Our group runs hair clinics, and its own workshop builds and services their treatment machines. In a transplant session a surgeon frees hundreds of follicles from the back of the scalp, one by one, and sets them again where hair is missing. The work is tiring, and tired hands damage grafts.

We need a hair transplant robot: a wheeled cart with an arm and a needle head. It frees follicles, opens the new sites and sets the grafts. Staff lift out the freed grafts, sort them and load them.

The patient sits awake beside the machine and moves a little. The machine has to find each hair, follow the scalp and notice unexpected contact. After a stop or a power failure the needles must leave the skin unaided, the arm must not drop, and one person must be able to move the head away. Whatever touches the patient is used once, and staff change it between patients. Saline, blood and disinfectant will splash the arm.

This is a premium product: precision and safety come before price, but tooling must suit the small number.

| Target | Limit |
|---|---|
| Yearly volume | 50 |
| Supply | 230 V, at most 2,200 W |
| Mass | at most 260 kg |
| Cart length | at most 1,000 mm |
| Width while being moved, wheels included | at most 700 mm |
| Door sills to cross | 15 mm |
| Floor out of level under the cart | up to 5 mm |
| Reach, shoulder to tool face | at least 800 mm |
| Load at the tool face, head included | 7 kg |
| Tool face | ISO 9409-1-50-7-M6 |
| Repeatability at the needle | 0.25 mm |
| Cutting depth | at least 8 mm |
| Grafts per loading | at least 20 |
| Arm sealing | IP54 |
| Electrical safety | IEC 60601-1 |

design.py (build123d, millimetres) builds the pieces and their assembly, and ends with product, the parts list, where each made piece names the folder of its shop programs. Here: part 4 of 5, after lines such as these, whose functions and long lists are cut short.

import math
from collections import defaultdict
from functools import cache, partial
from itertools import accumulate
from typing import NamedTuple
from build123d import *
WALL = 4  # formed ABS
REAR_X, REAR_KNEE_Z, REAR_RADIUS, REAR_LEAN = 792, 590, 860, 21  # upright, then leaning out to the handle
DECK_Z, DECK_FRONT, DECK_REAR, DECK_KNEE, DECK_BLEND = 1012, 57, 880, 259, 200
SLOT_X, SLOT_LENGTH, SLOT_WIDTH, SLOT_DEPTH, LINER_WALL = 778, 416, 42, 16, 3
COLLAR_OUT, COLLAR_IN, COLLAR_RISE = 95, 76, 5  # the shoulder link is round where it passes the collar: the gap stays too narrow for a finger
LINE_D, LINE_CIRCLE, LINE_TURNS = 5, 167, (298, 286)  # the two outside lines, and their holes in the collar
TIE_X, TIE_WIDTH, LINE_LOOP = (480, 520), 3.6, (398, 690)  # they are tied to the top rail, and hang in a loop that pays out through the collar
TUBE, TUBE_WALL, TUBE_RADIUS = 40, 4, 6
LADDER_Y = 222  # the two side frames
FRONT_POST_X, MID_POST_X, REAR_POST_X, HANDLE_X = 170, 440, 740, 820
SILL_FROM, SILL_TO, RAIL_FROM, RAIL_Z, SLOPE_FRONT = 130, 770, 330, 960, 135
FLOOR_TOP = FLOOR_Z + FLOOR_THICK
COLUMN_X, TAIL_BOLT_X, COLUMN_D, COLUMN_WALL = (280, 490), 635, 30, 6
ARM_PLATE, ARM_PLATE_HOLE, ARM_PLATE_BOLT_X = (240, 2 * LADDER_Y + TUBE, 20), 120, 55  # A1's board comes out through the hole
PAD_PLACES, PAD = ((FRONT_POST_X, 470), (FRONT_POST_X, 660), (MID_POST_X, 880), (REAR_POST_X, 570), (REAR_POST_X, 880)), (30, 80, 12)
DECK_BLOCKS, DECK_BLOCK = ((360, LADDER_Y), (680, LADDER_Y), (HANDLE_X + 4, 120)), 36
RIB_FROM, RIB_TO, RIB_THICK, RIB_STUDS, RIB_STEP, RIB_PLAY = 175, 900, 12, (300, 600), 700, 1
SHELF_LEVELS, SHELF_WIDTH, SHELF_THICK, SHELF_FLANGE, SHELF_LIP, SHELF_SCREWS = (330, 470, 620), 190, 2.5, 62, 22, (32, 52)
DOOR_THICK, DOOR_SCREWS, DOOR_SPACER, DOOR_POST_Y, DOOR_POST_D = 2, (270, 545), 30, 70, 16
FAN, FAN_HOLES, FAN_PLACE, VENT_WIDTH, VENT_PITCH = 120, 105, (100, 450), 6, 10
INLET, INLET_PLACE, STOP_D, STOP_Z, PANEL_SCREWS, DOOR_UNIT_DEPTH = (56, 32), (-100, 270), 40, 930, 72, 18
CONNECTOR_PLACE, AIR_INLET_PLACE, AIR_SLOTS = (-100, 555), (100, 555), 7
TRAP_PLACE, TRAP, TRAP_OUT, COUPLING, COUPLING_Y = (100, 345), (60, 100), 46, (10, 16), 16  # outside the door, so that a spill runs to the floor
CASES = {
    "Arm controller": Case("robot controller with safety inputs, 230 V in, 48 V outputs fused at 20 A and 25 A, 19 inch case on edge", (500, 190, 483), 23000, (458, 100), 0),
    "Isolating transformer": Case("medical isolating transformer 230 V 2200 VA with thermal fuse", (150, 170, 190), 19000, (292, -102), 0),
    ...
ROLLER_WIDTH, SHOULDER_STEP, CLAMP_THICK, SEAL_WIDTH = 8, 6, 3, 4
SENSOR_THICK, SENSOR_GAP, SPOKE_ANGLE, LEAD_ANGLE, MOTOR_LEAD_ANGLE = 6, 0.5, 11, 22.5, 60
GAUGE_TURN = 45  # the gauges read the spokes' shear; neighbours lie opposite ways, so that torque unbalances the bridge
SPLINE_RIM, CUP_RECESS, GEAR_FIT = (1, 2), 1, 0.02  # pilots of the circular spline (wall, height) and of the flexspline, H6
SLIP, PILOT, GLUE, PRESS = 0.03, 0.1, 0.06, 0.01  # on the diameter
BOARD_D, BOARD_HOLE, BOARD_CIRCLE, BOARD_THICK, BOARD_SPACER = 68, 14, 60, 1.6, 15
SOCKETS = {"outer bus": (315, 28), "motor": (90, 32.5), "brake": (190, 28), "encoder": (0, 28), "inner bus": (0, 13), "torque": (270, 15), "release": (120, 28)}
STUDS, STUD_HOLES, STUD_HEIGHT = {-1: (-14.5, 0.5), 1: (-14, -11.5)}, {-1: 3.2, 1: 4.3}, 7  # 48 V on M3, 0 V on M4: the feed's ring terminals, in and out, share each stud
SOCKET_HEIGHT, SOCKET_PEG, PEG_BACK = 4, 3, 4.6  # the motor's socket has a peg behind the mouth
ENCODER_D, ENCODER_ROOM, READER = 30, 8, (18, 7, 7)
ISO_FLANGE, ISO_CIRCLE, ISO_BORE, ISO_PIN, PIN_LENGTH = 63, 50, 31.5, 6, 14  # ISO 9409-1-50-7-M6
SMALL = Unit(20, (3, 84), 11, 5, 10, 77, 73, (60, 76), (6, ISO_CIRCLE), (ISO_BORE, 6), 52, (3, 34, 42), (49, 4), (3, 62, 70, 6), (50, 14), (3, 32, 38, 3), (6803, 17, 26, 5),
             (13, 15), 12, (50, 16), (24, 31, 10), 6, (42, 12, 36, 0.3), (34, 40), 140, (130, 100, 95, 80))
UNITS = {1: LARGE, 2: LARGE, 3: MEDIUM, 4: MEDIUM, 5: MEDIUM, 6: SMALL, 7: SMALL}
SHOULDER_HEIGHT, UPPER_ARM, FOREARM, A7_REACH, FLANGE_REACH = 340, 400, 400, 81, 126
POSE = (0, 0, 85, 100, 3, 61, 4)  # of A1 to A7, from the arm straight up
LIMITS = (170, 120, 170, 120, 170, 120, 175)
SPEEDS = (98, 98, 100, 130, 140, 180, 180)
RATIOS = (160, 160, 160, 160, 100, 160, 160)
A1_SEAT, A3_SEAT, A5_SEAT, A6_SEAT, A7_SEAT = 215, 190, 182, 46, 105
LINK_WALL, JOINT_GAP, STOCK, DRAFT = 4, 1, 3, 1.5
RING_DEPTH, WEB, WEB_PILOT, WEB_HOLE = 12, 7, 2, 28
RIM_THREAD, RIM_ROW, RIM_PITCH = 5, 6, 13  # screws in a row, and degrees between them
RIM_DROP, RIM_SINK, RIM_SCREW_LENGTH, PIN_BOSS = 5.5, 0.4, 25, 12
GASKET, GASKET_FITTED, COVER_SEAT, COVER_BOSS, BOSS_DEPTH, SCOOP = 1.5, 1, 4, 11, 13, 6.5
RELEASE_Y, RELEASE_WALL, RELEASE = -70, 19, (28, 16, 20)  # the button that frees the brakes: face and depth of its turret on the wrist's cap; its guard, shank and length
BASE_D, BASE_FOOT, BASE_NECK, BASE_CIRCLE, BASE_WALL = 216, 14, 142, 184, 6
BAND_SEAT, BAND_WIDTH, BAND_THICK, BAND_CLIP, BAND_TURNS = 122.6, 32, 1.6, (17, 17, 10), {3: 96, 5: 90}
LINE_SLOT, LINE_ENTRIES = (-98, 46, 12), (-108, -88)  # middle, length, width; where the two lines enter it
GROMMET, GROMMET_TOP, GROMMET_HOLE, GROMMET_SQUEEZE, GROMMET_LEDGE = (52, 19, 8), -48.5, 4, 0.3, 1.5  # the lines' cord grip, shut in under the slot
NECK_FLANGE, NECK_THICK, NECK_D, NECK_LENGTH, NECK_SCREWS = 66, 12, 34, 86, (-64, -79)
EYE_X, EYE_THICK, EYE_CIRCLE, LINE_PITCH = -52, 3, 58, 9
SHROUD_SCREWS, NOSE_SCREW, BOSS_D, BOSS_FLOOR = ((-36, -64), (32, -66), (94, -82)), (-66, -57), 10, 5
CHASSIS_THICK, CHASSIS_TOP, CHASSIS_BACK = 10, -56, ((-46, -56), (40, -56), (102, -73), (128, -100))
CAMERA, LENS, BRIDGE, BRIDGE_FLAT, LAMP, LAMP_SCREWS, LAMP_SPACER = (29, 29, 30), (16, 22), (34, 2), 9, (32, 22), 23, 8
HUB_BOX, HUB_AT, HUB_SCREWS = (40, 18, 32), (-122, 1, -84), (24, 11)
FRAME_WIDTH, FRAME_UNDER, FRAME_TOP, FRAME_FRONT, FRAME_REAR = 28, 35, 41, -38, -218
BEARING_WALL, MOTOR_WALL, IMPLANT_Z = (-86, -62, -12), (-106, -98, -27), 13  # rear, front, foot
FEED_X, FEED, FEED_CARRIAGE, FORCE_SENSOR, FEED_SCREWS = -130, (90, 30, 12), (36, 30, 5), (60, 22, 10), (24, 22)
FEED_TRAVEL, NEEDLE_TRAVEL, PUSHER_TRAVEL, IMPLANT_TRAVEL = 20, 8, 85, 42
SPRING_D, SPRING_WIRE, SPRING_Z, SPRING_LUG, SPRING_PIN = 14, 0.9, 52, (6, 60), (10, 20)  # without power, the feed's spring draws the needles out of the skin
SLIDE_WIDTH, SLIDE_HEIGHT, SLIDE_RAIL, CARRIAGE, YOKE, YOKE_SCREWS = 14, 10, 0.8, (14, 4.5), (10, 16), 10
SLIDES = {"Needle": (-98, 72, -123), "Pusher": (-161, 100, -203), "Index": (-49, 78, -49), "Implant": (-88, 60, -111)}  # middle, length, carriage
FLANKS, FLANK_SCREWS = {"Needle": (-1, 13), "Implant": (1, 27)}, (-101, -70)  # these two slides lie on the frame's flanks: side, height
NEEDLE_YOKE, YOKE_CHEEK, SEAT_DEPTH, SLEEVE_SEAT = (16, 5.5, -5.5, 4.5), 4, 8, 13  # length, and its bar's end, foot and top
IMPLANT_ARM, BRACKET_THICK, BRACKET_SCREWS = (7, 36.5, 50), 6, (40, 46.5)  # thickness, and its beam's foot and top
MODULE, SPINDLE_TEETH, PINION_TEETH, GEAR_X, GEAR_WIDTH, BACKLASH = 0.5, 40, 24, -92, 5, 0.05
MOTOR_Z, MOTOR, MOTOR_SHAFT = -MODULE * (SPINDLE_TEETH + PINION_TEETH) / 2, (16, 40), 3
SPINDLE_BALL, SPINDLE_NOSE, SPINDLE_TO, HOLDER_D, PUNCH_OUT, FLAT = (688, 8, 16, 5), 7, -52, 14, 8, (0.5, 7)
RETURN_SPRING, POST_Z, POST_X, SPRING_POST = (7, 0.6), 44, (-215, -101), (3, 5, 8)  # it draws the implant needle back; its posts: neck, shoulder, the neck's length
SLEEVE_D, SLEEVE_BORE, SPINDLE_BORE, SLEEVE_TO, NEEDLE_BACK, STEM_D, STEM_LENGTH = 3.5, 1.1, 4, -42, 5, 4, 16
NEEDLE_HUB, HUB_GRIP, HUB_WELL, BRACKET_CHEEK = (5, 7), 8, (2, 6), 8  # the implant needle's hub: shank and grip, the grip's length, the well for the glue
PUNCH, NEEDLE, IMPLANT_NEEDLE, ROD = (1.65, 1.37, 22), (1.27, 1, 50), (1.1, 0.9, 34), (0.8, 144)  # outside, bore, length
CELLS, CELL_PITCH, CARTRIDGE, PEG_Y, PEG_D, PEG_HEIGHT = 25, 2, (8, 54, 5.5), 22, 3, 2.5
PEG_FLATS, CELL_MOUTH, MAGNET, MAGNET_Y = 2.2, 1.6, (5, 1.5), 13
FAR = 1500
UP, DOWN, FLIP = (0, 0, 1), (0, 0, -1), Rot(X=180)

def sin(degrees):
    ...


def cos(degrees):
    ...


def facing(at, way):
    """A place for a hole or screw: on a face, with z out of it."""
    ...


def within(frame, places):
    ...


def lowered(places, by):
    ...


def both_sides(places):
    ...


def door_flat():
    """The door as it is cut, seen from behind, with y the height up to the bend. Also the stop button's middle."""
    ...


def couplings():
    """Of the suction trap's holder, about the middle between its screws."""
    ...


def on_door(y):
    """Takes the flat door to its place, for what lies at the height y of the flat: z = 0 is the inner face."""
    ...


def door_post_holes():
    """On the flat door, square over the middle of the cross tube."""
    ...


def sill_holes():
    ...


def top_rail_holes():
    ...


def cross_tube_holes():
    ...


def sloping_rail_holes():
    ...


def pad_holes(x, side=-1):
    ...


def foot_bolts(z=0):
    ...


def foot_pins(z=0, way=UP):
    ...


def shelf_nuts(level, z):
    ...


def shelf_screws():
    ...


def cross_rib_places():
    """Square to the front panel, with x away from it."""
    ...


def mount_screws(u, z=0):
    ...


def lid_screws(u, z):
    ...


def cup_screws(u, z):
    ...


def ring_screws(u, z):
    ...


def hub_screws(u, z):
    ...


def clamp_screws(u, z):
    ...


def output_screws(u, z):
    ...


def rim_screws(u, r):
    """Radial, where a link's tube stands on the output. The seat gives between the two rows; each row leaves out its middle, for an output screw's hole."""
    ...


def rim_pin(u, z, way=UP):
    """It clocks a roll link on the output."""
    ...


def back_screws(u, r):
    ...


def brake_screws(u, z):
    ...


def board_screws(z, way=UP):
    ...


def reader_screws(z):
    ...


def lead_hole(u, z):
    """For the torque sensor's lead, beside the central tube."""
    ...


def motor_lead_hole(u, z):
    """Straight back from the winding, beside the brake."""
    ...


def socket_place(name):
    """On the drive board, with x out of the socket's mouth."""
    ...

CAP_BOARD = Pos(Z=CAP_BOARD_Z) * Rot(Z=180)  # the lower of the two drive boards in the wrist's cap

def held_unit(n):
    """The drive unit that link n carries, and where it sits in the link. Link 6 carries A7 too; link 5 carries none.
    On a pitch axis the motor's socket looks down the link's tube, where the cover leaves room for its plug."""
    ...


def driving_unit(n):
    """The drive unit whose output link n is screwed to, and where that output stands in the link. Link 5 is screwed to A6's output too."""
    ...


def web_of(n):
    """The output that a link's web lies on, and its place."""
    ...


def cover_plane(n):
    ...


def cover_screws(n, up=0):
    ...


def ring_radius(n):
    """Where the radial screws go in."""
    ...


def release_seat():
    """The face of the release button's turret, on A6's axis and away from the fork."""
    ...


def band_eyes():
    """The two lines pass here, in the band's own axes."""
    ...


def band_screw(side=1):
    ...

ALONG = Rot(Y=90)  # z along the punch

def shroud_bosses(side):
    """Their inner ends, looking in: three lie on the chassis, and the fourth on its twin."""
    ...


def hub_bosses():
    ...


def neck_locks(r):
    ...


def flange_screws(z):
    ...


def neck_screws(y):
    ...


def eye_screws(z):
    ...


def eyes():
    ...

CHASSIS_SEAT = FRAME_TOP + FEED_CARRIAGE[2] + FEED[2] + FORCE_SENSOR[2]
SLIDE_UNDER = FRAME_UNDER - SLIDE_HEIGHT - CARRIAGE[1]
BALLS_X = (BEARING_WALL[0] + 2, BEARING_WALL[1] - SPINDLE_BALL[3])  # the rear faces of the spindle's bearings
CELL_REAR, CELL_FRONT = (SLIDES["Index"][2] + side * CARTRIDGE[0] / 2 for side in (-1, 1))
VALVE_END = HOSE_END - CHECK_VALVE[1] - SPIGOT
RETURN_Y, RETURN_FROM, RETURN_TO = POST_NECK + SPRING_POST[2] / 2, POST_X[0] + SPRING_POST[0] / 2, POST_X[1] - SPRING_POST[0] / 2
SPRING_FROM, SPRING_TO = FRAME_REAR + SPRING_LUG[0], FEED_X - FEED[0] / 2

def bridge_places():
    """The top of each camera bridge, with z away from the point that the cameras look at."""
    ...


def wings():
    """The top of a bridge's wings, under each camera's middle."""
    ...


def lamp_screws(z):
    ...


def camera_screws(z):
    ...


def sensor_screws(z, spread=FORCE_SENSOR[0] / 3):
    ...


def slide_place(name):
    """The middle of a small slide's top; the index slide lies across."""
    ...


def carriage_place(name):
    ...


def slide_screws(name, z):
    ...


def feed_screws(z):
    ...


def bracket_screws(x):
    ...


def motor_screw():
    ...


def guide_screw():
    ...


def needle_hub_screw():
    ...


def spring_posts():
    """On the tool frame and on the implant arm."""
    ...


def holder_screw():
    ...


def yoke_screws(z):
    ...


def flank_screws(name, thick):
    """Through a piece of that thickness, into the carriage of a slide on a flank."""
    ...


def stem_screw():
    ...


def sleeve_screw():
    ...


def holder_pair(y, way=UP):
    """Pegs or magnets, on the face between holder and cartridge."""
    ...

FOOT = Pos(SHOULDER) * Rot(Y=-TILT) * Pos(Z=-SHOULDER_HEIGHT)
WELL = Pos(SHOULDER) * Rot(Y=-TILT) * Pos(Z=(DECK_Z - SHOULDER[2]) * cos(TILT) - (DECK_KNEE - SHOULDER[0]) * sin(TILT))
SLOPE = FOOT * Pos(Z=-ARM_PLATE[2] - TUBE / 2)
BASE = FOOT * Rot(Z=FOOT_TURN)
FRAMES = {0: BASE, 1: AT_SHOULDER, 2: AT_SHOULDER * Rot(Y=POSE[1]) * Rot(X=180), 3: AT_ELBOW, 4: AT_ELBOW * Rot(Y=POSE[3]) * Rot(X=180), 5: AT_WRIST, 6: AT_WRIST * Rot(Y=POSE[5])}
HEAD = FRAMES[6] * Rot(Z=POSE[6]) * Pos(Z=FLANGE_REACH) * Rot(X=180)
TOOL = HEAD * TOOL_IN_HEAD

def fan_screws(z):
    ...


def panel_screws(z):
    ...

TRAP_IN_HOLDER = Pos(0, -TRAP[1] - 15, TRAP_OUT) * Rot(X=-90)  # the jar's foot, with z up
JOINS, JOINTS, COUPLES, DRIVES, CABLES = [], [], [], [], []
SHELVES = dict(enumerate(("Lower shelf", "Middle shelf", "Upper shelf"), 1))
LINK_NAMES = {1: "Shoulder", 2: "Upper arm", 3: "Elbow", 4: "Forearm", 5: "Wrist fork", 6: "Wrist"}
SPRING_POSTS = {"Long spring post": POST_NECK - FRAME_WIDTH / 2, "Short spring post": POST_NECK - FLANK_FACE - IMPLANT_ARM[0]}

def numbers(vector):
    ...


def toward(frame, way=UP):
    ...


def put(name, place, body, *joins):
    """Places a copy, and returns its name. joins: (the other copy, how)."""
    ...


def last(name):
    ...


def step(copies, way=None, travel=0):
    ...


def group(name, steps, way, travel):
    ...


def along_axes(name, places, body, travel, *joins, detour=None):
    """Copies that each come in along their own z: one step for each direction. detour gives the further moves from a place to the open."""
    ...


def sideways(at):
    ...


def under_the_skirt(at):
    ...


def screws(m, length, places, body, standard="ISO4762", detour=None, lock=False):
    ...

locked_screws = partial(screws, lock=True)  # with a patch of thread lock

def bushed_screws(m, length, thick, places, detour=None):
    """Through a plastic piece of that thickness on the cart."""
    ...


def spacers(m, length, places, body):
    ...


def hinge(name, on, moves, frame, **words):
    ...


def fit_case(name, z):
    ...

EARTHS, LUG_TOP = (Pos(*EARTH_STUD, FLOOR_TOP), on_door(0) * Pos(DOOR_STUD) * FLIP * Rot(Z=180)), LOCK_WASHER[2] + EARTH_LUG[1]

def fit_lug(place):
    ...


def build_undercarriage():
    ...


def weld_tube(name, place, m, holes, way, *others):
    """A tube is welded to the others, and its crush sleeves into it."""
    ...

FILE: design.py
def build_frame():
    steps = weld_tube("Cross tube", Pos(HANDLE_X, 0, RAIL_Z), 5, cross_tube_holes(), None)
    inward = Plane((0, 0, 0), x_dir=(0, 1, 0), z_dir=DOWN).location
    steps += step([put("Door post", on_door(FAR) * Pos(at) * inward, "cart", ("Cross tube-1", "weld")) for at in door_post_holes()], (1, 0, 0), 20)
    for side in (-1, 1):
        y, posts = side * LADDER_Y, []
        steps += weld_tube("Top rail", Pos(0, y, RAIL_Z), 5, top_rail_holes(), (0, side, 0), "Cross tube-1")
        for x in (MID_POST_X, REAR_POST_X):
            steps += weld_tube("Post", Pos(x, y), 5, pad_holes(x, side), DOWN, last("Top rail"))
            posts.append(last("Post"))
        steps += weld_tube("Sloping rail", SLOPE * Pos(Y=y), 10, sloping_rail_holes(), (-1, 0, 0), posts[0])
        steps += weld_tube("Front post", Pos(FRONT_POST_X, y), 5, pad_holes(FRONT_POST_X, side), DOWN, last("Sloping rail"))
        steps += weld_tube("Sill", Pos(0, y, FLOOR_TOP + TUBE / 2), 10, sill_holes(), DOWN, *posts, last("Front post"))
    steps = group("frame", steps, UP, 60)
    for length, places in ((140, COLUMN_X), (50, [TAIL_BOLT_X])):
        steps += screws(10, length, [Pos(x, y, FLOOR_TOP + TUBE) for x, y in both_sides([(x, LADDER_Y) for x in places])], "cart", detour=sideways)
    steps += [{"put": [put("Cable tie", Pos(x, -LADDER_Y, RAIL_Z), "cart", ("Top rail-1", "tie"))], "in_place": "tied"} for x in TIE_X]
    return steps + bushed_screws(4, 20, RIB_THICK + RIB_PLAY, rib_studs(), lambda at: [(-REAR_X / 2, 0, 0)])


def rib_studs():
    """Two bushes, each with a screw, on each front post make studs for the front panel."""
    return [facing((FRONT_POST_X, side * (LADDER_Y - TUBE / 2 - RIB_THICK - RIB_PLAY), z), (0, -side, 0)) for side in (-1, 1) for z in RIB_STUDS]


def fit_equipment():
    steps = []
    for level, shelf in SHELVES.items():
        z = SHELF_LEVELS[level - 1]
        loaded = step(put(shelf, Pos(Z=z), "cart")) + along_axes("Clinch nut", [place * FLIP for place in shelf_nuts(level, z)], "cart", 5, (last(shelf), "press"))
        loaded += [s for name in CASES if CASES[name].shelf == level for s in fit_case(name, z + SHELF_THICK)]
        steps += group(shelf, loaded, (1, 0, 0), 400) + locked_screws(4, 8, within(Pos(Z=z), shelf_screws()), "cart")
    bolts = [facing((x, y, -TUBE / 2), DOWN) for x, y in both_sides([(side * ARM_PLATE_BOLT_X, LADDER_Y) for side in (-1, 1)])]
    return steps + step(put("Arm plate", FOOT, "cart"), toward(FOOT), 20) + screws(10, 55, within(SLOPE, bolts), "cart")


def fit_deck():
    glued = (put("Deck", Pos(), "cart"), "glue")
    steps = step(glued[0]) + step(put("Deck border", Pos(), "cart", glued), UP, 10) + step(put("Arm collar", WELL, "cart", glued), toward(WELL), 20)
    steps += step(put("Handle liner", Pos(SLOT_X, 0, DECK_Z - WALL) * Rot(Z=90), "cart", glued), DOWN, 30)
    steps += step([put("Deck block", Pos(*at, RAIL_Z + TUBE / 2), "cart", glued) for at in both_sides(DECK_BLOCKS)], DOWN, 30)
    return group("deck", steps, UP, 60) + screws(5, 55, [facing((*at, RAIL_Z - TUBE / 2), DOWN) for at in both_sides(DECK_BLOCKS)], "cart")


def fit_panels():
    """The side panels are screwed from inside, through the open front and rear. The front panel then snaps on, and comes off first."""
    inner, steps = LADDER_Y - TUBE / 2, []
    for name, side in (("Right panel", -1), ("Left panel", 1)):
        glued = (put(name, Pos(), "cart"), "glue")
        pads = [put("Panel pad", Pos(x, side * (inner + TUBE), z) * Rot(X=90 * side), "cart", glued) for x, z in PAD_PLACES]
        steps += group(name, step(glued[0]) + step(pads, (0, -side, 0), 20), (0, side, 0), 60)
        steps += screws(5, 50, [facing((x, side * inner, z), (0, -side, 0)) for x, z in PAD_PLACES], "cart", detour=lambda at: [(REAR_X if at.X > FRONT_POST_X + 1 else -REAR_X, 0, 0)])
    glued = (put("Front panel", Pos(), "cart"), "glue")
    studs, inner = [(f"Flanged bush 4x{RIB_THICK + RIB_PLAY}-{k}", "snap") for k in range(1, 5)], inner - RIB_PLAY / 2
    ribs = [put("Front rib", Pos(Y=y) * Rot(X=90), "cart", glued, *pair) for y, pair in ((RIB_THICK - inner, studs[:2]), (inner, studs[2:]))]
    cross = [put("Cross rib", place, "cart", glued) for place in cross_rib_places()]
    return steps + group("front", step(glued[0]) + step(cross, (1, 0, 0), 60) + step(ribs, (1, 0, 0), 150), (-1, 0, 0), 200)


def door_places():
    stop = door_flat()[1]
    units = {"Mains inlet": on_door(0) * Pos(INLET_PLACE), "Connector panel": on_door(0) * Pos(CONNECTOR_PLACE), "Stop button": on_door(stop) * Pos(0, stop)}
    return units, [on_door(0) * Pos(*at) for at in ((-FAN_PLACE[0], FAN_PLACE[1]), FAN_PLACE)]


TRAP_HOLDER = on_door(0) * Pos(*TRAP_PLACE, DOOR_THICK)


def fit_door():
    units, fans = door_places()
    door = step(put("Rear door", Pos(), "cart"))
    for name, place, pattern in [*((name, place, panel_screws) for name, place in units.items()), *(("Fan", place, fan_screws) for place in fans)]:
        door += step(put(name, place, "cart"), toward(place, DOWN), 30) + screws(4, 10, within(place, pattern(DOOR_THICK)), "cart", "ISO7380")
    door += step(put("Trap holder", TRAP_HOLDER, "cart"), (1, 0, 0), 25) + screws(4, 10, [place * FLIP for place in within(TRAP_HOLDER, panel_screws(-DOOR_THICK))], "cart", "ISO7380")
    door += screws(6, 10, [EARTHS[1] * FLIP * Pos(Z=DOOR_THICK)], "cart") + fit_lug(EARTHS[1]) + along_axes("Nut M6", lowered(EARTHS[1:], -LUG_TOP), "cart", 12)
    posts = [facing((REAR_POST_X + TUBE / 2, side * (LADDER_Y - TUBE / 4), z), (1, 0, 0)) for side in (-1, 1) for z in DOOR_SCREWS]
    heads = lowered(posts, -DOOR_SPACER - DOOR_THICK) + [on_door(FAR) * Pos(*at, DOOR_THICK) for at in door_post_holes()]
    steps = spacers(4, DOOR_SPACER, posts, "cart") + group("door", door, (1, 0, 0), 60) + screws(4, 10, heads, "cart", "ISO7380")
    return steps + [{"put": [put("Suction trap", TRAP_HOLDER * TRAP_IN_HOLDER, "cart", ("Trap holder-1", "rests"))], "path": [(0, 0, TRAP[1] / 2 + 2), (100, 0, 0)]}]


ARM_BODIES = {0: "cart", **{n: name.lower() for n, name in LINK_NAMES.items()}, 7: "head"}
UNIT_PLACES = {1: BASE * Pos(Z=SHOULDER_HEIGHT - A1_SEAT), **{n + 1: FRAMES[n] * held_unit(n)[1] for n in (1, 2, 3, 4)}, 6: FRAMES[6] * held_unit(6)[1], 7: FRAMES[6] * Pos(Z=A7_SEAT) * Rot(Z=180)}
OUTPUT_PLACES = {**{n: FRAMES[n] * driving_unit(n)[1] for n in range(1, 6)}, 6: FRAMES[5] * web_of(5)[1], 7: UNIT_PLACES[7] * Rot(Z=POSE[6] - 180)}


def unit_bodies(n):
    """Of the housing and of the output. A6 lies the other way round."""
    return (ARM_BODIES[n], ARM_BODIES[n - 1]) if n == 6 else (ARM_BODIES[n - 1], ARM_BODIES[n])


def board_place(n):
    if n in (3, 5):  # on the web of the link that carries the unit
        return OUTPUT_PLACES[n - 1] * Pos(Z=UNITS[n - 1].face + WEB + BOARD_SPACER)
    if n in (6, 7):  # in the wrist's cap
        return FRAMES[6] * CAP_BOARD * Pos(Z=(n == 7) * (BOARD_THICK + BOARD_SPACER))
    return UNIT_PLACES[n] * Pos(Z=UNITS[n].back_foot - UNITS[n].spacer) * Rot(Y=180)


def fit_board(n, spacer):
    place, body = board_place(n), unit_bodies(n)[0]
    return spacers(3, spacer, within(place, board_screws(-spacer)), body) + step(put("Drive board", place, body), toward(place), 12) + locked_screws(3, 6, within(place, board_screws(BOARD_THICK)), body)


def fit_bearing(ball, place, inner_body, outer_body, shaft, seat):
    return [put(f"Inner ring {ball[0]}", place, inner_body, (shaft, "press")), put(f"Outer ring {ball[0]}", place, outer_body, (seat, "press"))]


def build_unit(n):
    """Builds axis n's drive unit on the bench, and enters its joint, rotor and drive."""
    u, at, out, (fixed, moving), rotor = UNITS[n], UNIT_PLACES[n], OUTPUT_PLACES[n], unit_bodies(n), f"A{n} rotor"
    up, down = toward(at), toward(at, DOWN)
    piece = lambda name, body, *joins: put(f"{name} {u.size}", out if body == moving else at, body, *joins)
    housing, back, shaft, flange = piece("Drive housing", fixed), piece("Rear plate", fixed), piece("Motor shaft", rotor), piece("Output flange", moving)
    motor = [piece("Stator", fixed, (housing, "glue")), piece("Rotor", rotor, (shaft, "glue"))]
    spindle = step(shaft) + step(piece("Tube bush", rotor, (shaft, "press")), down, 12) + step(motor[1], down, 50) + step(fit_bearing(u.ball, at * Pos(Z=u.wall_foot), rotor, fixed, shaft, housing), up, 40)
    spindle += step(fit_bearing(u.ball, at * Pos(Z=u.rear_ball), rotor, fixed, shaft, back), down, 35)
    steps = step(housing) + step(motor[0], down, 40) + group(f"A{n} shaft", spindle, down, 80)
    steps += step(back, down, 35) + locked_screws(3, 8, within(at, back_screws(u, u.can / 2)), fixed, "ISO10642")
    steps += along_axes(f"Motor grommet {u.size}", within(at, motor_lead_hole(u, u.back_foot)), fixed, 12, (back, "press"))  # the leads' terminals go into their plug after this
    steps += step([piece("Brake", fixed), piece("Brake disc", rotor)], down, 25) + locked_screws(3, 12, within(at, brake_screws(u, u.back_foot - 6)), fixed)
    steps += step(piece("Motor code ring", rotor, (shaft, "glue")), down, 6)
    steps += step(piece("Flexspline", fixed), up, 45) + locked_screws(u.cup[0], 8 if u is SMALL else 12, within(at, cup_screws(u, u.wall_top - CUP_RECESS + u.cup[3])), fixed)
    gear = [piece("Wave generator", rotor, (shaft, "glue")), piece("Circular spline", moving)]
    sensor = piece("Torque sensor", moving)
    gauges = [out * Rot(Z=90 * k) * Pos(u.slots[0] / 2, 0, u.gear_top + SENSOR_THICK) * Rot(Z=GAUGE_TURN * (-1) ** k) for k in range(4)]
    gauged = step(sensor) + along_axes("Strain gauge", gauges, moving, 5, (sensor, "glue"))
    output = step(flange)
    if n in (1, 3, 5):  # the roll link's pin is pressed in while the bare flange lies on the anvil
        output += step(put("Diamond pin", out * rim_pin(u, u.face - PIN_LENGTH / 2)[0] * Rot(Z=90), moving, (flange, "press")), up, 10)
    output += step([piece("Roller inner ring", moving, (flange, "press")), piece("Roller outer ring", fixed, (housing, "press"))], down, 12)
    output += step(put(f"Inner clamp {u.size}", out * Pos(Z=u.roller_foot - CLAMP_THICK), moving), down, 6) + locked_screws(3, 8, within(out, clamp_screws(u, u.roller_foot - CLAMP_THICK)), moving, "ISO10642")
    output += group(f"A{n} sensor", gauged, down, 10) + locked_screws(u.hub[0], 12, within(out, hub_screws(u, u.gear_top + u.hub[0] + 0.5)), moving)
    output += step(put(f"Lead sleeve {u.size}", out * lead_hole(u, 0)[0], moving, (sensor, "press")), down, 25)
    output += step(gear[1], down, 10) + locked_screws(u.ring[0], 2 * round(u.ring[3] / 2 + 2.4), within(out, ring_screws(u, u.gear_top - u.ring[3])), moving)
    tube = piece("Central tube", moving, (flange, "glue"))
    output += step(tube, down, 25) + step(piece("Tube liner", moving, (tube, "glue")), up, round(u.face - u.end))
    steps += step(gear[0], up, 30) + group(f"A{n} output", output, up, 115) + step(piece("Bearing shim", fixed), up, 25)
    lid = piece("Outer clamp", fixed)
    steps += step(lid, up, 25) + locked_screws(3, 2 * u.lid, within(at, lid_screws(u, u.rim + u.lid)), fixed) + step(piece("Lip seal", fixed, (lid, "press")), up, 22)
    steps += step(piece("Output code ring", moving, (tube, "glue")), down, 10) + step(put("Encoder reader", at * Pos(Z=u.brake_foot), fixed), down, 10)
    steps += locked_screws(2, 8, within(at, reader_screws(u.brake_foot - READER[2] + 2)), fixed)
    if n in (1, 2, 4):
        steps += fit_board(n, u.spacer)
    sense = -1 if n in (2, 4) else 1  # the pitch axes count forward as plus
    hinge(f"A{n}", ARM_BODIES[n - 1], ARM_BODIES[n], at * Pos(Z=u.rim) * Rot(X=90 - 90 * sense), range=[side * LIMITS[n - 1] - POSE[n - 1] for side in (-1, 1)])
    hinge(rotor, fixed, rotor, at * Pos(Z=u.rotor_foot))
    COUPLES.append({"follows": rotor, "drive": f"A{n}", "ratio": (RATIOS[n - 1] + 1) * (-1 if n == 6 else sense), "between": gear, "unit": True})
    DRIVES.append({"joint": f"A{n}", "by": motor, "rated": u.torque[0], "peak": u.torque[1], "speed": SPEEDS[n - 1], "brake": True})
    length = {1: 40, 2: 40, 6: 22, 7: 50}.get(n, 25)
    return group(f"A{n}", steps, up, 110) + locked_screws(u.mount[0], length, within(at, mount_screws(u, u.rim + u.lid)), fixed)


def web_screws(n, body):
    u = UNITS[n]
    return locked_screws(u.output[0], 14 if u is SMALL else 16, within(OUTPUT_PLACES[n], output_screws(u, u.face + WEB)), body)


def build_base():
    first, second = within(BASE, foot_pins(-PIN_LENGTH / 2))
    pins = [put("Dowel", first, "cart", ("Arm plate-1", "press")), put("Diamond pin", Pos(second.position - BASE.position) * BASE * Rot(Z=-45), "cart", ("Arm plate-1", "press"))]
    steps = step(pins, toward(BASE), 15) + step(put("Arm base", BASE, "cart"), toward(BASE), 20)
    return steps + locked_screws(8, 30, within(BASE, foot_bolts(BASE_FOOT - 1)), "cart") + build_unit(1)


def band_place(n):
    return OUTPUT_PLACES[n] * Pos(Z=JOINT_GAP) * Rot(Z=BAND_TURNS[n])


def build_arm():
    steps = []
    for n in range(1, 6):
        u, body, out = UNITS[n], ARM_BODIES[n], OUTPUT_PLACES[n]
        steps += step(put(f"{LINK_NAMES[n]} link", FRAMES[n], body), toward(out), 55)
        if n % 2:
            tops = within(out, rim_screws(u, ring_radius(n) - RIM_SINK))  # A1 is turned to bring each of its screws to the open side of the cart
            steps += locked_screws(RIM_THREAD, RIM_SCREW_LENGTH, tops, body, "ISO10642", under_the_skirt if n == 1 else None)
        else:
            steps += web_screws(n, body) + fit_board(n + 1, BOARD_SPACER)
        if n < 5:
            steps += build_unit(n + 1)
    wrist = step(put("Wrist link", FRAMES[6], "wrist")) + build_unit(6) + step(put("Wrist nose", FRAMES[6], "wrist"), toward(FRAMES[6]), 10) + build_unit(7)
    steps += group("wrist", wrist, toward(UNIT_PLACES[6], DOWN), 20) + web_screws(6, "wrist fork")
    for n, name in LINK_NAMES.items():
        body, seam = ARM_BODIES[n], FRAMES[n] * cover_plane(n).location
        steps += step(put(f"{name} gasket", seam, body), toward(seam), 45)
        cover = put(f"{name} cover", FRAMES[n], body)
        if n == 6:
            cap = step(cover) + along_axes("Insert", within(board_place(6), board_screws(0)), body, 6, (cover, "press"))
            cap += along_axes("Release button", within(FRAMES[n], release_seat()), body, RELEASE[2] + 1, (cover, "glue"))
            steps += group("wrist cap", cap + step(put("Drive board", board_place(6), body), toward(FRAMES[6]), 20) + fit_board(7, BOARD_SPACER), toward(seam), 20)
        else:
            steps += step(cover, toward(seam), 45)
        steps += screws(3, 10, within(FRAMES[n], cover_screws(n, COVER_SEAT)), body)
    for n in BAND_TURNS:
        band = put("Cable band", band_place(n), ARM_BODIES[n], (f"{LINK_NAMES[n]} link-1", "clamp"))
        steps += [{"put": [band], "in_place": "opened"}] + screws(3, 20, [band_place(n) * band_screw()], ARM_BODIES[n])
        steps += along_axes("Nut M3", [band_place(n) * band_screw(-1)], ARM_BODIES[n], 6)
    return steps


def slide(name, on, moves, frame, way, travel, by, newtons, speed):
    JOINTS.append({"name": name, "type": "slide", "on": on, "moves": moves, "at": numbers(frame.position), "axis": toward(TOOL, way), "range": list(travel)})
    DRIVES.append({"joint": name, "by": by, "rated": newtons / 2, "peak": newtons, "speed": speed})


def fit_magnets(way, seat):
    """Into the holder or the cartridge."""
    return along_axes("Magnet", within(TOOL * Pos(SLIDES["Index"][2]), lowered(holder_pair(MAGNET_Y, way), MAGNET[1])), "cartridge", 6, (seat, "glue"))


def build_tool():
    line, ahead, back, below = TOOL * ALONG, toward(TOOL, (1, 0, 0)), toward(TOOL, (-1, 0, 0)), toward(TOOL, DOWN)
    frame, spindle = put("Tool frame", TOOL, "tool"), put("Spindle", line, "spindle")
    rear, front = [fit_bearing(SPINDLE_BALL, line * Pos(Z=x), "spindle", "tool", spindle, frame) for x in BALLS_X]
    gears = [put("Spindle gear", line, "spindle", (spindle, "press"))]
    steps = step(frame) + step(rear, ahead, 25) + step(put("Bearing spacer", line, "tool"), ahead, 20)
    steps += [{"put": gears[:], "path": [toward(TOOL, (-3, 0, 0)), toward(TOOL, (0, 30, 0))]}]
    steps += group("spindle", step(spindle) + step(front, back, 32), ahead, 35)  # one punch bears on spindle and outer ring, and a forked anvil stands behind the gear
    axle = TOOL * Pos(Z=MOTOR_Z) * ALONG
    motor = [put("Spindle motor", axle, "tool"), put("Spindle motor shaft", axle, "spindle motor")]
    gears.insert(0, put("Pinion", axle * Rot(Z=180 / PINION_TEETH), "spindle motor", (motor[1], "press")))
    steps += group("spindle motor", step(motor) + step(gears[0], ahead, 8), back, 25) + locked_screws(3, 6, within(TOOL, motor_screw()), "tool", "ISO4026")
    hinge("spindle", "tool", "spindle", line * Pos(Z=BALLS_X[1]))
    hinge("spindle motor", "tool", "spindle motor", axle * Pos(Z=MOTOR_WALL[1]))
    COUPLES.append({"follows": "spindle motor", "drive": "spindle", "ratio": -SPINDLE_TEETH / PINION_TEETH, "between": gears})
    DRIVES.append({"joint": "spindle", "by": motor, "rated": 0.05, "peak": 0.1, "speed": 800 * 6})
    index = (CELLS - 1) * CELL_PITCH / 2  # the controller moves the cartridge only with the pusher drawn back, and stops it on a cell
    for name, body, way, travel in (("Needle", "needle", (1, 0, 0), (0, NEEDLE_TRAVEL)), ("Pusher", "pusher", (1, 0, 0), (0, PUSHER_TRAVEL)),
                                    ("Index", "cartridge", (0, 1, 0), (-index, index)), ("Implant", "implant", (1, 0, 0), (0, IMPLANT_TRAVEL))):
        at, carriage = TOOL * slide_place(name), TOOL * carriage_place(name)
        pair = [put(f"{name} slide", at, "tool"), put(f"{name} carriage", carriage, body)]
        steps += step(pair, toward(at, DOWN), 10)
        if name in FLANKS:
            steps += locked_screws(3, 12, within(at, slide_screws(name, 4 - SLIDE_HEIGHT)), "tool")
        else:
            steps += locked_screws(3, 10, within(at, slide_screws(name, FRAME_TOP - FRAME_UNDER)), "tool", "ISO10642")
        slide(name.lower(), "tool", body, carriage * Pos(Z=SLIDE_UNDER), way, travel, pair, 20, 100)
    x, _, foot = stem_screw()[0].position
    steps += step(put("Pusher yoke", TOOL, "pusher"), below, 10) + locked_screws(3, 16, within(TOOL * Pos(x), yoke_screws(foot)), "pusher")
    pin = TOOL * Pos(Z=SPRING_Z) * ALONG
    steps += step(put("Spring pin", pin * Pos(Z=FRAME_REAR), "tool", (frame, "press")), back, 25) + step(put("Feed spring", pin * Pos(Z=SPRING_FROM), "tool"), ahead, 20)
    at, foot = TOOL * Pos(SLIDES["Index"][2]), IMPLANT_Z + CARTRIDGE[2] / 2
    holder = put("Cartridge holder", at, "cartridge")
    steps += [{"group": "holder", "steps": step(holder) + fit_magnets(DOWN, holder)}, {"put": ["@holder"], "path": [toward(TOOL, (0, 60, 0))]}]
    steps += locked_screws(3, 8, within(at, yoke_screws(foot)), "cartridge", "ISO10642")
    return steps

def build_head():
    """Built and calibrated on the bench, and then plugged into its flange."""
    ahead, below, near, far_side = toward(TOOL, (1, 0, 0)), toward(TOOL, DOWN), toward(HEAD, (0, -1, 0)), toward(HEAD, (0, 1, 0))
    down = toward(HEAD, DOWN)
    flange = step(put("Diamond pin", HEAD * Pos(ISO_CIRCLE / 2, 0, PIN_LENGTH / 2) * FLIP, "head", (last("Output flange 20"), "press")), down, 10)
    flange += step(put("Neck flange", HEAD, "head"), down, 12) + locked_screws(6, 14, within(HEAD, flange_screws(6 - NECK_THICK)), "head")
    flange += step(put("Line eye", HEAD * Pos(Z=-NECK_THICK), "head"), down, 10) + screws(3, 8, within(HEAD, eye_screws(-NECK_THICK - EYE_THICK)), "head")
    neck = put("Neck", HEAD, "head")
    steps = step(neck) + step(put("Neck collar", HEAD, "head", (neck, "glue")), toward(HEAD), 50)
    inside = step(put("Head chassis", HEAD, "head"))
    for k, at in enumerate(within(HEAD, bridge_places()), 1):
        bridge = step(put("Camera bridge", at, "head"))
        for wing in within(at, wings()):
            bridge += step(put("Camera", wing, "head"), toward(wing), 25) + locked_screws(3, 6, within(wing, camera_screws(-BRIDGE[1])), "head")
        lamp = at * Pos(Z=-BRIDGE[1] - LAMP_SPACER) * FLIP * Rot(Z=180 * (k - 1))
        inside += group(f"stereo pair {k}", bridge, toward(at, DOWN), 40) + spacers(3, LAMP_SPACER, within(at, lamp_screws(-BRIDGE[1])), "head")
        inside += step(put("Lamp board", lamp, "head"), toward(lamp), 20) + locked_screws(3, 6, within(at, lamp_screws(-BRIDGE[1] - LAMP_SPACER - BOARD_THICK)), "head")
    foot = CHASSIS_SEAT - FORCE_SENSOR[2]
    inside += step(put("Force sensor", TOOL, "head"), below, 10) + locked_screws(4, 12, within(TOOL, sensor_screws(foot + 4.5)), "head")
    feed = [put("Feed slide", TOOL, "head"), put("Feed carriage", TOOL, "tool")]
    slide("feed", "head", "tool", TOOL * Pos(FEED_X, 0, foot - FEED[2]), (1, 0, 0), (0, FEED_TRAVEL), feed, 40, 100)
    inside += step(feed, below, 10) + locked_screws(4, 16, within(TOOL, sensor_screws(foot - FEED[2] + 4.5, FORCE_SENSOR[0] - 12)), "head")
    inside += group("tool", build_tool(), below, 25) + locked_screws(3, 10, within(TOOL, feed_screws(FRAME_UNDER)), "tool", detour=lambda at: [tuple(toward(TOOL, (0, 0, -60)))])
    inside += step(put("Needle yoke", TOOL, "needle"), near, 45) + locked_screws(3, 8, within(TOOL, flank_screws("Needle", YOKE_CHEEK)), "needle")
    inside += step(put("Implant arm", TOOL, "implant"), far_side, 20) + locked_screws(3, 10, within(TOOL, flank_screws("Implant", IMPLANT_ARM[0])), "implant")
    inside += step(put("Needle bracket", TOOL, "implant"), ahead, 15) + locked_screws(3, 12, within(TOOL, bracket_screws(FRAME_FRONT + BRACKET_THICK)), "implant")
    for name, place, body in zip(SPRING_POSTS, within(TOOL, spring_posts()), ("tool", "implant")):
        inside += along_axes(name, [place], body, 8)
    inside += step(put("Implant spring", TOOL * Pos(RETURN_FROM, RETURN_Y, POST_Z) * ALONG, "tool"), below, 15)
    steps += group("inside", inside, down, 35) + locked_screws(6, 20, within(HEAD, neck_screws(-CHASSIS_THICK / 2)), "head")
    far, shroud = put("Far shroud", HEAD, "head"), put("Near shroud", HEAD, "head")
    half = step(far) + along_axes("Insert", within(HEAD, hub_bosses()), "head", 6, (far, "press")) + step(put("Head controller", HEAD, "head"), near, 20)
    half += screws(3, 22, within(HEAD, lowered(hub_bosses(), -HUB_BOX[1])), "head")
    steps += group("far half", half + step(put("Line grommet", HEAD * Pos(LINE_SLOT[0], 0, GROMMET_TOP), "head"), near, 20), far_side, 80)
    steps += group("near half", step(shroud) + along_axes("Insert", within(HEAD, shroud_bosses(-1)), "head", 6, (shroud, "press")), near, 80)
    heads = [place * FLIP for place in within(HEAD, lowered(shroud_bosses(1), BOSS_FLOOR))]
    steps += screws(3, 20, heads[:-1], "head") + screws(3, 10, heads[-1:], "head")
    flange += group("head", steps, down, 20) + locked_screws(4, 25, within(HEAD, neck_locks(NECK_FLANGE / 2 - RIM_SINK)), "head", "ISO10642")
    return flange + fit_needle_sets() + step(put("Lower cover", HEAD, "head", (far, "snap"), (shroud, "snap")), below, 60)


def fit_needle_sets():
    line, upper, ahead, back = TOOL * ALONG, TOOL * Pos(Z=IMPLANT_Z) * ALONG, toward(TOOL, (1, 0, 0)), toward(TOOL, (-1, 0, 0))
    sleeve, stem = put("Needle sleeve", line, "needle"), put("Pusher stem", upper, "pusher")
    steps = group("needle set", step(sleeve) + step(put("Harvest needle", line * Pos(Z=-NEEDLE_BACK), "needle", (sleeve, "glue")), ahead, 16), ahead, 145)
    steps += screws(3, 4, lowered(within(TOOL, sleeve_screw()), NEEDLE_YOKE[1] - SLEEVE_D / 2 - 4), "needle", "ISO4026", lambda at: [tuple(toward(TOOL, way)) for way in ((0, 6, 0), (0, 0, -60))])
    hose = put("Suction hose", line, "needle", (sleeve, "press"))
    valve = step(hose) + step(put("Check valve", line, "needle", (hose, "press")), back, 10)
    steps += [{"group": "valve", "steps": valve}, {"put": ["@valve"], "path": [toward(TOOL, (-12, 0, 0)), toward(TOOL, (0, 0, -60))]}]
    steps += group("pusher set", step(stem) + step(put("Pusher rod", upper, "pusher", (stem, "glue")), ahead, 10), ahead, 190) + screws(3, 3, within(TOOL, stem_screw()), "pusher", "ISO4026")
    from_below = lambda side: lambda at: [tuple(toward(TOOL, way)) for way in ((0, 3 * side, 0), (0, 0, -60))]
    steps += step(put("Rod guide", upper, "tool"), ahead, 60)
    steps += screws(3, 10, lowered(within(TOOL, guide_screw()), (FRAME_WIDTH - STEM_D - GLUE) / 2 - 10), "tool", "ISO4026", from_below(1))
    cartridge = put("Graft cartridge", TOOL * Pos(SLIDES["Index"][2]), "cartridge")
    steps += [{"group": "cartridge", "steps": step(cartridge) + fit_magnets(UP, cartridge)}, {"put": ["@cartridge"], "path": [toward(TOOL, (0, 0, -PEG_HEIGHT - 0.2)), toward(TOOL, (0, -90, 0))]}]
    JOINS.extend([f"Magnet-{k + 2}", f"Magnet-{k}", "magnet"] for k in (1, 2))
    hub, holder = put("Needle hub", upper, "implant"), put("Punch holder", line, "spindle")
    steps += group("implant set", step(hub) + step(put("Implant needle", upper * Pos(Z=CELL_FRONT + 0.5 + IMPLANT_NEEDLE[2]), "implant", (hub, "glue")), back, 36), ahead, 20)
    steps += screws(3, 6, lowered(within(TOOL, needle_hub_screw()), BRACKET_CHEEK - NEEDLE_HUB[0] / 2 + SLIP - 6), "implant", "ISO4026", from_below(-1))
    punch = step(holder) + step(put("Punch wiper", line, "spindle", (holder, "press")), back, 40) + step(put("Punch", line, "spindle", (holder, "glue")), ahead, 16)
    return steps + group("punch set", punch, ahead, 62) + screws(3, 4, within(line, holder_screw()), "spindle", "ISO4026")


def build_robot():
    steps = build_undercarriage() + [s for name in CASES if not CASES[name].shelf for s in fit_case(name, FLOOR_TOP)]
    return steps + build_frame() + fit_equipment() + build_base() + fit_deck() + build_arm() + build_head() + fit_panels() + fit_door()


# ================================================================ cables
# The two outside lines between their holds, as they hang: link, x, y, z.
LINES = (
    (((0, 239, -60, 1042), (0, 246, -62, 1070), (1, 189, -78, 1109), (1, 117, -88, 1144), (2, 76, -92, 1204), (2, 82, -82, 1268)),
     ((3, 60, -90, 1399), (3, 76, -100, 1461), (3, 96, -105, 1524), (3, 67, -105, 1568), (3, 15, -100, 1585), (4, -42, -98, 1579), (4, -104, -98, 1548), (4, -138, -90, 1496), (4, -150, -70, 1432)),
     ((5, -252, -90, 1406), (5, -310, -90, 1423), (5, -366, -80, 1441), (6, -434, -55, 1433), (6, -476, -25, 1394), (6, -484, 0, 1322), (6, -456, 24, 1242))),
    (((0, 229, -64, 1042), (1, 187, -76, 1085), (1, 105, -90, 1121), (2, 60, -95, 1183), (2, 70, -85, 1268)),
     ((3, 46, -97, 1412), (3, 40, -122, 1494), (3, 16, -118, 1551), (4, -27, -85, 1576), (4, -92, -72, 1573), (4, -136, -65, 1538), (4, -148, -62, 1464)),
     ((5, -265, -95, 1399), (5, -359, -100, 1414), (6, -438, -80, 1419), (6, -472, -50, 1391), (6, -470, -20, 1333), (6, -435, 10, 1252))))
# The harness in each link's middle plane, y and z
HARNESS = {1: ((0, -168), (16, -130), (52, -94), (78, -72)), 2: ((12, -95), (42, -90), (72, -76), (88, -40)), 3: ((0, -168), (14, -132), (50, -96), (78, -72)),
           4: ((12, -88), (36, -86), (60, -72), (74, -40)), 5: ((0, -176), (22, -144), (58, -108), (70, -82), (78.5, -54), (84, -18))}
# The leads' ways through the wrist link
WRIST_WAYS = {(6, "motor"): ((20, -8, -34), (12, -32, -38)), (6, "brake"): ((33, -8, -12), (35, 14, -36)), (6, "encoder"): ((-27, -14, -24), (-35, 14, -38)),
              (6, "torque"): ((8, -36, -12), (8, -26, -32), (0, 1, -42)), (7, "motor"): ((-20, -37, 20), (-10, -41, -20)), (7, "brake"): ((-34, -8, 32), (-34, -16, -8), (-10, -12, -33)),
              (7, "encoder"): ((28, -20, 28), (33, -20, -8), (10, -8, -34)), (7, "torque"): ((2, -12, 30), (14, -30, 20), (20, -28, -16), (8, -8, -34))}
STRANDS = ((2.6, "red plastic", "power", -1), (2.6, "black plastic", "power", 1), (3, "green plastic", "bus", 0))
OVER, UNDER = ((9, 0, 9), (-3, 0, 19)), ((10, 0, -10),)  # loops from a socket at the board's rim
PAIR, PHASES = ("red plastic", "black plastic"), ("orange plastic", "brown plastic", "white plastic")
SERVO = (*PAIR, "grey plastic")  # with the signal lead
X, Y, BACK = (1, 0, 0), (0, 1, 0), (-1, 0, 0)


def spot(body, frame, at, way=None):
    return [(body, (frame * Pos(at)).position, way and toward(frame, way))]


def spots(body, frame, *points):
    return [s for at in points for s in spot(body, frame, at)]


def cable(d, finish, points):
    """Where a point gives no direction, the cable runs from the point before toward the next. With several finishes, it is so many wires side by side."""
    ends, cores, side = [points[0], *points, points[-1]], [finish] if isinstance(finish, str) else finish, Vector(1, 2, 3)
    wires = [{"d": d, "finish": core, "through": []} for core in cores]
    for before, (body, at, way), after in zip(ends, points, ends[2:]):
        way = Vector(way or (after[1] - at).normalized() - (before[1] - at).normalized()).normalized()
        side = (side - way * side.dot(way)).normalized()
        for k, wire in enumerate(wires):
            turn, spread = 360 * k / len(wires), d / 2 / sin(180 / len(wires)) if len(wires) > 1 else 0
            wire["through"].append([body, numbers(at + (side * cos(turn) + way.cross(side) * sin(turn)) * spread), numbers(way)])
    CABLES.extend(wires)


def backward(points):
    return [(body, at, way and [-v for v in way]) for body, at, way in points[::-1]]


def from_socket(n, name, loop=(), pole=0):
    """Out of a socket of axis n's board, or off a stud, and on through a loop whose points count from the board's rim."""
    body = unit_bodies(n)[0]
    if pole:
        x, y = STUDS[pole]
        r, place = math.hypot(x, y), board_place(n) * Pos(x, y, STUD_HEIGHT) * Rot(Z=math.degrees(math.atan2(y, x)) - 12 * (pole < 0))
    else:
        r, place = SOCKETS[name][1], board_place(n) * socket_place(name)
    rim = place * Pos(SOCKETS["motor"][1] - r, 0, (SOCKET_HEIGHT - STUD_HEIGHT) * abs(pole))
    return spot(body, place, (0, 0, 0), X) + spots(body, rim, *[(1, 0, 0)] * (bool(loop) and r < BOARD_CIRCLE / 2), *loop)


def into_hole(n, name, side=-1, pole=0):
    """From an inner socket or a stud to the board's axis, and down through its hole or up away from it."""
    body, board = unit_bodies(n)[0], board_place(n)
    if pole:
        x, y = STUDS[pole]
        return spot(body, board, (x, y, STUD_HEIGHT), (-x, -y, 0)) + spot(body, board, (-2, -1.5 * pole, STUD_HEIGHT + 9 * side), (0, 0, side))
    return from_socket(n, name) + spot(body, board * socket_place(name), (SOCKETS[name][1] - 2.5, 0, 7 * side), (0, 0, side))


def through_unit(n, at):
    """Along the central tube, from the rear to the output."""
    u, (fixed, moving) = UNITS[n], unit_bodies(n)
    return spot(fixed, UNIT_PLACES[n], (*at, u.end + 6), UP) + spot(moving, OUTPUT_PLACES[n], (*at, u.face - u.recess[1]), UP)


def through_link(n, x, aside=0):
    """aside: how far it passes the wrist fork's cover screws."""
    return spots(ARM_BODIES[n], FRAMES[n], *[(x + aside * (-90 < z < -40), y, z) for y, z in HARNESS[n]])


def second_feed(pole):
    """From the controller, past the boards of A1 and A2, into A2's central tube."""
    x, board = 1.4 * pole, board_place(2)
    up = spot("cart", Pos(), (330 + 5 * pole, 30, 648), UP) + spot("cart", BASE, (x, 4.2, -ARM_PLATE[2]), UP) + through_unit(1, (x, 4.2)) + through_link(1, 7 + x)
    return up + spots("shoulder", board, (16 + x, 42, 2), (15 + x, 26, 8.5), (x + 4, 9, 8.5)) + spot("shoulder", board, (x, 1, -1), DOWN) + spot("shoulder", board, (x, 1, -30), DOWN)


def lay_harness():
    """The bus runs through all boards in turn; one 48 V pair feeds A1 and A2, and another A3 to A7"""
    for d, finish, kind, pole in STRANDS:
        x, side = 2.8 * pole, 1 if pole else -1
        rim, hole, tube = partial(from_socket, name="outer " + kind, pole=pole), partial(into_hole, name="inner " + kind, pole=pole), partial(through_unit, at=(x, 0))
        from_web = lambda n: rim(n, loop=OVER) + backward(through_link(n - 1, x))
        cable(d, finish, spot("cart", Pos(), (300 + 5 * pole, 30, 648), UP) + spot("cart", BASE, (x, 0, -ARM_PLATE[2]), UP) + backward(rim(1, loop=OVER)))
        for n, start in ((1, hole(1) + tube(1)[1:]), (3, from_web(3) + tube(3))):
            round_the_brake = spots(ARM_BODIES[n], board_place(n + 1), *[(r * cos(a), r * sin(a), -12 + x) for r, a in (((46, 130), (40, 160)) if pole else ((46, 50), (40, 10)))])
            cable(d, finish, start + through_link(n, x) + round_the_brake + backward(rim(n + 1, loop=((9, 0, -9),))))
            start = second_feed(pole) if n == 1 and pole else hole(n + 1)
            cable(d, finish, start + backward(hole(n + 2)))  # through the pitch axis' central tube
        in_wrist = spots("wrist", FRAMES[6], (x, -42, -14), (x - 4 * side, -28, -31), (x - 6 * side, -10, -32))
        cable(d, finish, from_web(5) + tube(5) + through_link(5, x, 12 * side) + backward(tube(6)) + in_wrist + backward(hole(7, side=1)))
        cable(d, finish, rim(7, loop=((8, 0, -(BOARD_SPACER + BOARD_THICK) / 2),)) + backward(rim(6)))
    cable(1, PAIR, spot("wrist", FRAMES[6], (5, RELEASE_Y + RELEASE[2], 0), Y) + spots("wrist", FRAMES[6], (14, -45, -8), (20, -42, -22)) + backward(from_socket(7, "release", OVER[:1])))


def lay_leads(n):
    """Motor, brake, encoder and torque sensor of one axis"""
    u, at, (fixed, moving) = UNITS[n], UNIT_PLACES[n], unit_bodies(n)
    floor, beside, out = u.face - u.recess[1], u.tube / 2 + 6.5, OUTPUT_PLACES[n] * Rot(Z=LEAD_ANGLE)
    starts = {"motor": [s for z in (-u.back - 0.4, 2) for s in spot(fixed, at * motor_lead_hole(u, u.back_foot)[0], (0, 0, z), UP)],
              "brake": spot(fixed, at, (u.brake[0] / 2, 0, u.brake_foot + 4), X),
              "encoder": spot(fixed, at, (-READER[0] / 2, ENCODER_D / 2 + 4, u.brake_foot - 4), BACK) + spots(fixed, at, (-21, 7, u.brake_foot - 4)) * (n < 6),
              "torque": spot(moving, out, (beside, 0, u.gear_top + 2), UP) + spot(moving, out, (beside, 0, floor - 1), UP) + spot(moving, out, (beside - 4, 0, floor + 2.3), BACK)
              + spot(moving, out, (beside - 9, 0, floor - 3), DOWN) + spot(fixed, at, (0, 2, u.end + 20), DOWN) + spot(fixed, at, (0, 2, u.end + 3), DOWN) * (n > 4 or n == 3)}
    for name, d, finish, x in (("motor", 1 if u is SMALL else 1.5, PHASES, 7), ("brake", 1, PAIR, -7), ("encoder", 2, "grey plastic", 10), ("torque", 1, "white plastic", -5)):
        if n > 5:
            way, loop = spots(fixed, FRAMES[6], *WRIST_WAYS[n, name]), OVER if n == 7 and name != "motor" else OVER[:1]
        else:
            way, loop = (through_link(n - 1, x)[1:3], ((12, 0, 0),)) if n in (3, 5) and name == "motor" else (through_link(n - 1, x)[1:], OVER) if n in (3, 5) else ([], UNDER if name == "motor" else ((7, 0, -9),))
        end = into_hole(n, name, 1 if way else -1) if name == "torque" else from_socket(n, name, loop)
        cable(d, finish, starts[name] + way + backward(end))
    r, top = u.slots[0] / 2, u.gear_top + SENSOR_THICK
    for k, turn in enumerate((0, 90, 180, -90)):  # each gauge's twisted pair goes down a slot, and is glued along the sensor's underside
        spoke, slot = OUTPUT_PLACES[n] * Rot(Z=turn), turn + SPOKE_ANGLE
        under = [(beside + 3, slot + (LEAD_ANGLE - slot) * i / 4) for i in range(4)] if k else [(r - u.slots[1] / 2 - 3, slot + 2)]
        way = [(at * cos(angle), at * sin(angle), u.gear_top - 0.3) for at, angle in [(r - u.slots[1] / 2 - 1, slot), *under]]
        cable(0.4, "copper", spot(moving, spoke, (r, 2, top + 0.2), Y) + [s for z in (top - 1, u.gear_top + 1) for s in spot(moving, spoke * Rot(Z=SPOKE_ANGLE), (r - 1, 0, z), DOWN)]
              + spots(moving, OUTPUT_PLACES[n], *way) + spots(moving, out, (beside + 1, 0, u.gear_top - 0.3)) + spot(moving, out, (beside, 0, u.gear_top + 0.2), UP) + starts["torque"][:1])


def lay_lines():
    """One carries 24 V and the cameras' data; the other leads the sucked fluid to the jar, and is flushed after each patient. Both slide through collar and bands,
    and the grommet in the head's slot takes their pull."""
    sources = (on_case("Safety relay", 0.4, -0.6, 1, UP) + spots("cart", Pos(), (660, -150, 800), (610, -190, 930)),
               spot("cart", TRAP_HOLDER, (*couplings()[0], -COUPLING[1]), DOWN) + spots("cart", Pos(), (750, 50, 372), (772, 0, 420), (776, -6, 660), (720, -90, 850), (620, -185, 950)))
    sinks = (spot("head", HEAD, (LINE_ENTRIES[0], 0, HUB_AT[2] + HUB_BOX[2] / 2), DOWN),
             spots("head", HEAD, (-91, -7, -74), (-118, -39, -85), (-133, -37, -105), (-129, -10, -120)) + spot("needle", TOOL, (VALVE_END - 30, 0, 0), X) + spot("needle", TOOL, (VALVE_END, 0, 0), X))
    for k, (runs, source, sink) in enumerate(zip(LINES, sources, sinks)):
        hang = [[(ARM_BODIES[n], Vector(at), None) for n, *at in run] for run in runs]
        clips = [spot(ARM_BODIES[n], band_place(n), band_eyes()[(k + n // 4 + 1) % 2], UP) for n in BAND_TURNS]
        well = WELL * Rot(Z=LINE_TURNS[k])
        tied = [s for x in TIE_X[::-1] for s in spot("cart", Pos(), (x, (TUBE + LINE_D) / 2 - LADDER_Y, RAIL_Z + LINE_D * (k - 0.5)), BACK)]
        x, z = LINE_LOOP[0] + 2 * LINE_D * k, LINE_LOOP[1]
        loop = spots("cart", Pos(), (x + 8, -185, 900), (x, -175, z + 50), (x, -130, z), (x, -85, z + 50), (x - 12, -80, 870)) + spots("cart", well, (COLLAR_IN + 25, 0, -55))
        collar = [s for z in (-12, COLLAR_RISE) for s in spot("cart", well, (LINE_CIRCLE / 2, 0, z), UP)]
        grip = [s for z in (GROMMET_TOP, GROMMET_TOP - GROMMET[2]) for s in spot("head", HEAD, (LINE_ENTRIES[k], 0, z), DOWN)]
        cable(LINE_D, "black rubber", source + tied + loop + collar + hang[0] + clips[0] + hang[1] + clips[1] + hang[2] + spot("head", HEAD, eyes()[1 - k], DOWN) + grip + sink)


def wire_head():
    """From the head controller"""
    front = HUB_AT[0] + HUB_BOX[0] / 2
    start = lambda y, z: spot("head", HEAD, (front, y, z), X)
    bridges = within(HEAD, bridge_places())
    for k, at in enumerate(bridges):
        for wing, side in zip(within(at, wings()), (1, -1)):
            cable(2.5, "grey plastic", start(6 * side, -72 - 3 * k) + spots("head", HEAD, (-85, 19 * side, -69 + 3 * side), (-50, 24 * side, -76), (10, (32 - 6 * k) * side, -80), *[(72, 20 * side, -90)] * k)
                  + spots("head", wing, (-12 * side, 0, CAMERA[2] + 13)) + spot("head", wing, (0, 0, CAMERA[2]), DOWN))
        side = 1 - 2 * k
        cable(1, PAIR, start(4 * side, -80) + spots("head", HEAD, (-86, 24 * side, -73 + 7 * side), (-50, 28 * side, -80 + 4 * side), (20, 20 * side, -112)) + spots("head", bridges[0], (-24, 15 * side, -8), *[(16, 14 * side, -7)] * k)
              + spots("head", at, (-10, 18 * side, -13)) + spot("head", at, (0, side * LAMP[1] / 2, -BRIDGE[1] - LAMP_SPACER - 3.5), (0, -side, 0)))
    for body, end, side in (("head", (FEED_X - 20, FORCE_SENSOR[1] / 2, CHASSIS_SEAT - 5), -1), ("head", (FEED_X - 35, FEED[1] / 2, FRAME_TOP + 11), -1),
                            ("tool", (SLIDES["Pusher"][0] - 20, SLIDE_WIDTH / 2, FRAME_UNDER - 5), -1), ("tool", (MOTOR_WALL[1] - MOTOR[1] + 5, MOTOR[0] / 2, MOTOR_Z), 1)):
        x, y, z = end
        cable(1, PHASES if z == MOTOR_Z else SERVO, spot("head", HEAD, (front - 8, HUB_AT[1] + side * HUB_BOX[1] / 2, -88), (0, side, 0)) + spots("head", HEAD, (front + 8, 34 * side, -92))
              + spots(body, TOOL, (x - 10, (y + 14) * side, z)) + spot(body, TOOL, (x, y * side, z), (0, -side, 0)))
    for name, (side, z) in FLANKS.items():
        x, y = SLIDES[name][0] - SLIDES[name][1] / 2, side * (FRAME_WIDTH + SLIDE_HEIGHT) / 2
        cable(1, SERVO, spot("head", HEAD, (front - 20, HUB_AT[1] + side * HUB_BOX[1] / 2, -90), (0, side, 0)) + spots("head", HEAD, (front + 6, 38 * side, -98))
              + spots("tool", TOOL, (-165, y + 6 * side, z)) + spot("tool", TOOL, (x, y, z), X))
    cable(1, SERVO, spot("head", HEAD, (front - 14, HUB_AT[1] - HUB_BOX[1] / 2, -90), (0, -1, 0)) + spots("head", HEAD, (front + 8, -40, -96)) + spots("tool", TOOL, (-120, -36, 28))
          + spot("tool", TOOL, (SLIDES["Index"][0] - SLIDE_WIDTH / 2, -30, FRAME_UNDER - 5), X))


def on_case(name, x, y, z, way):
    """A terminal of a unit in the cart: x and y from -1 to 1, z from 0 to 1."""
    case = CASES[name]
    return spot("cart", Pos(*case.at, SHELF_LEVELS[case.shelf - 1] + SHELF_THICK if case.shelf else FLOOR_TOP), [share * size for share, size in zip((x / 2, y / 2, z), case.size)], way)
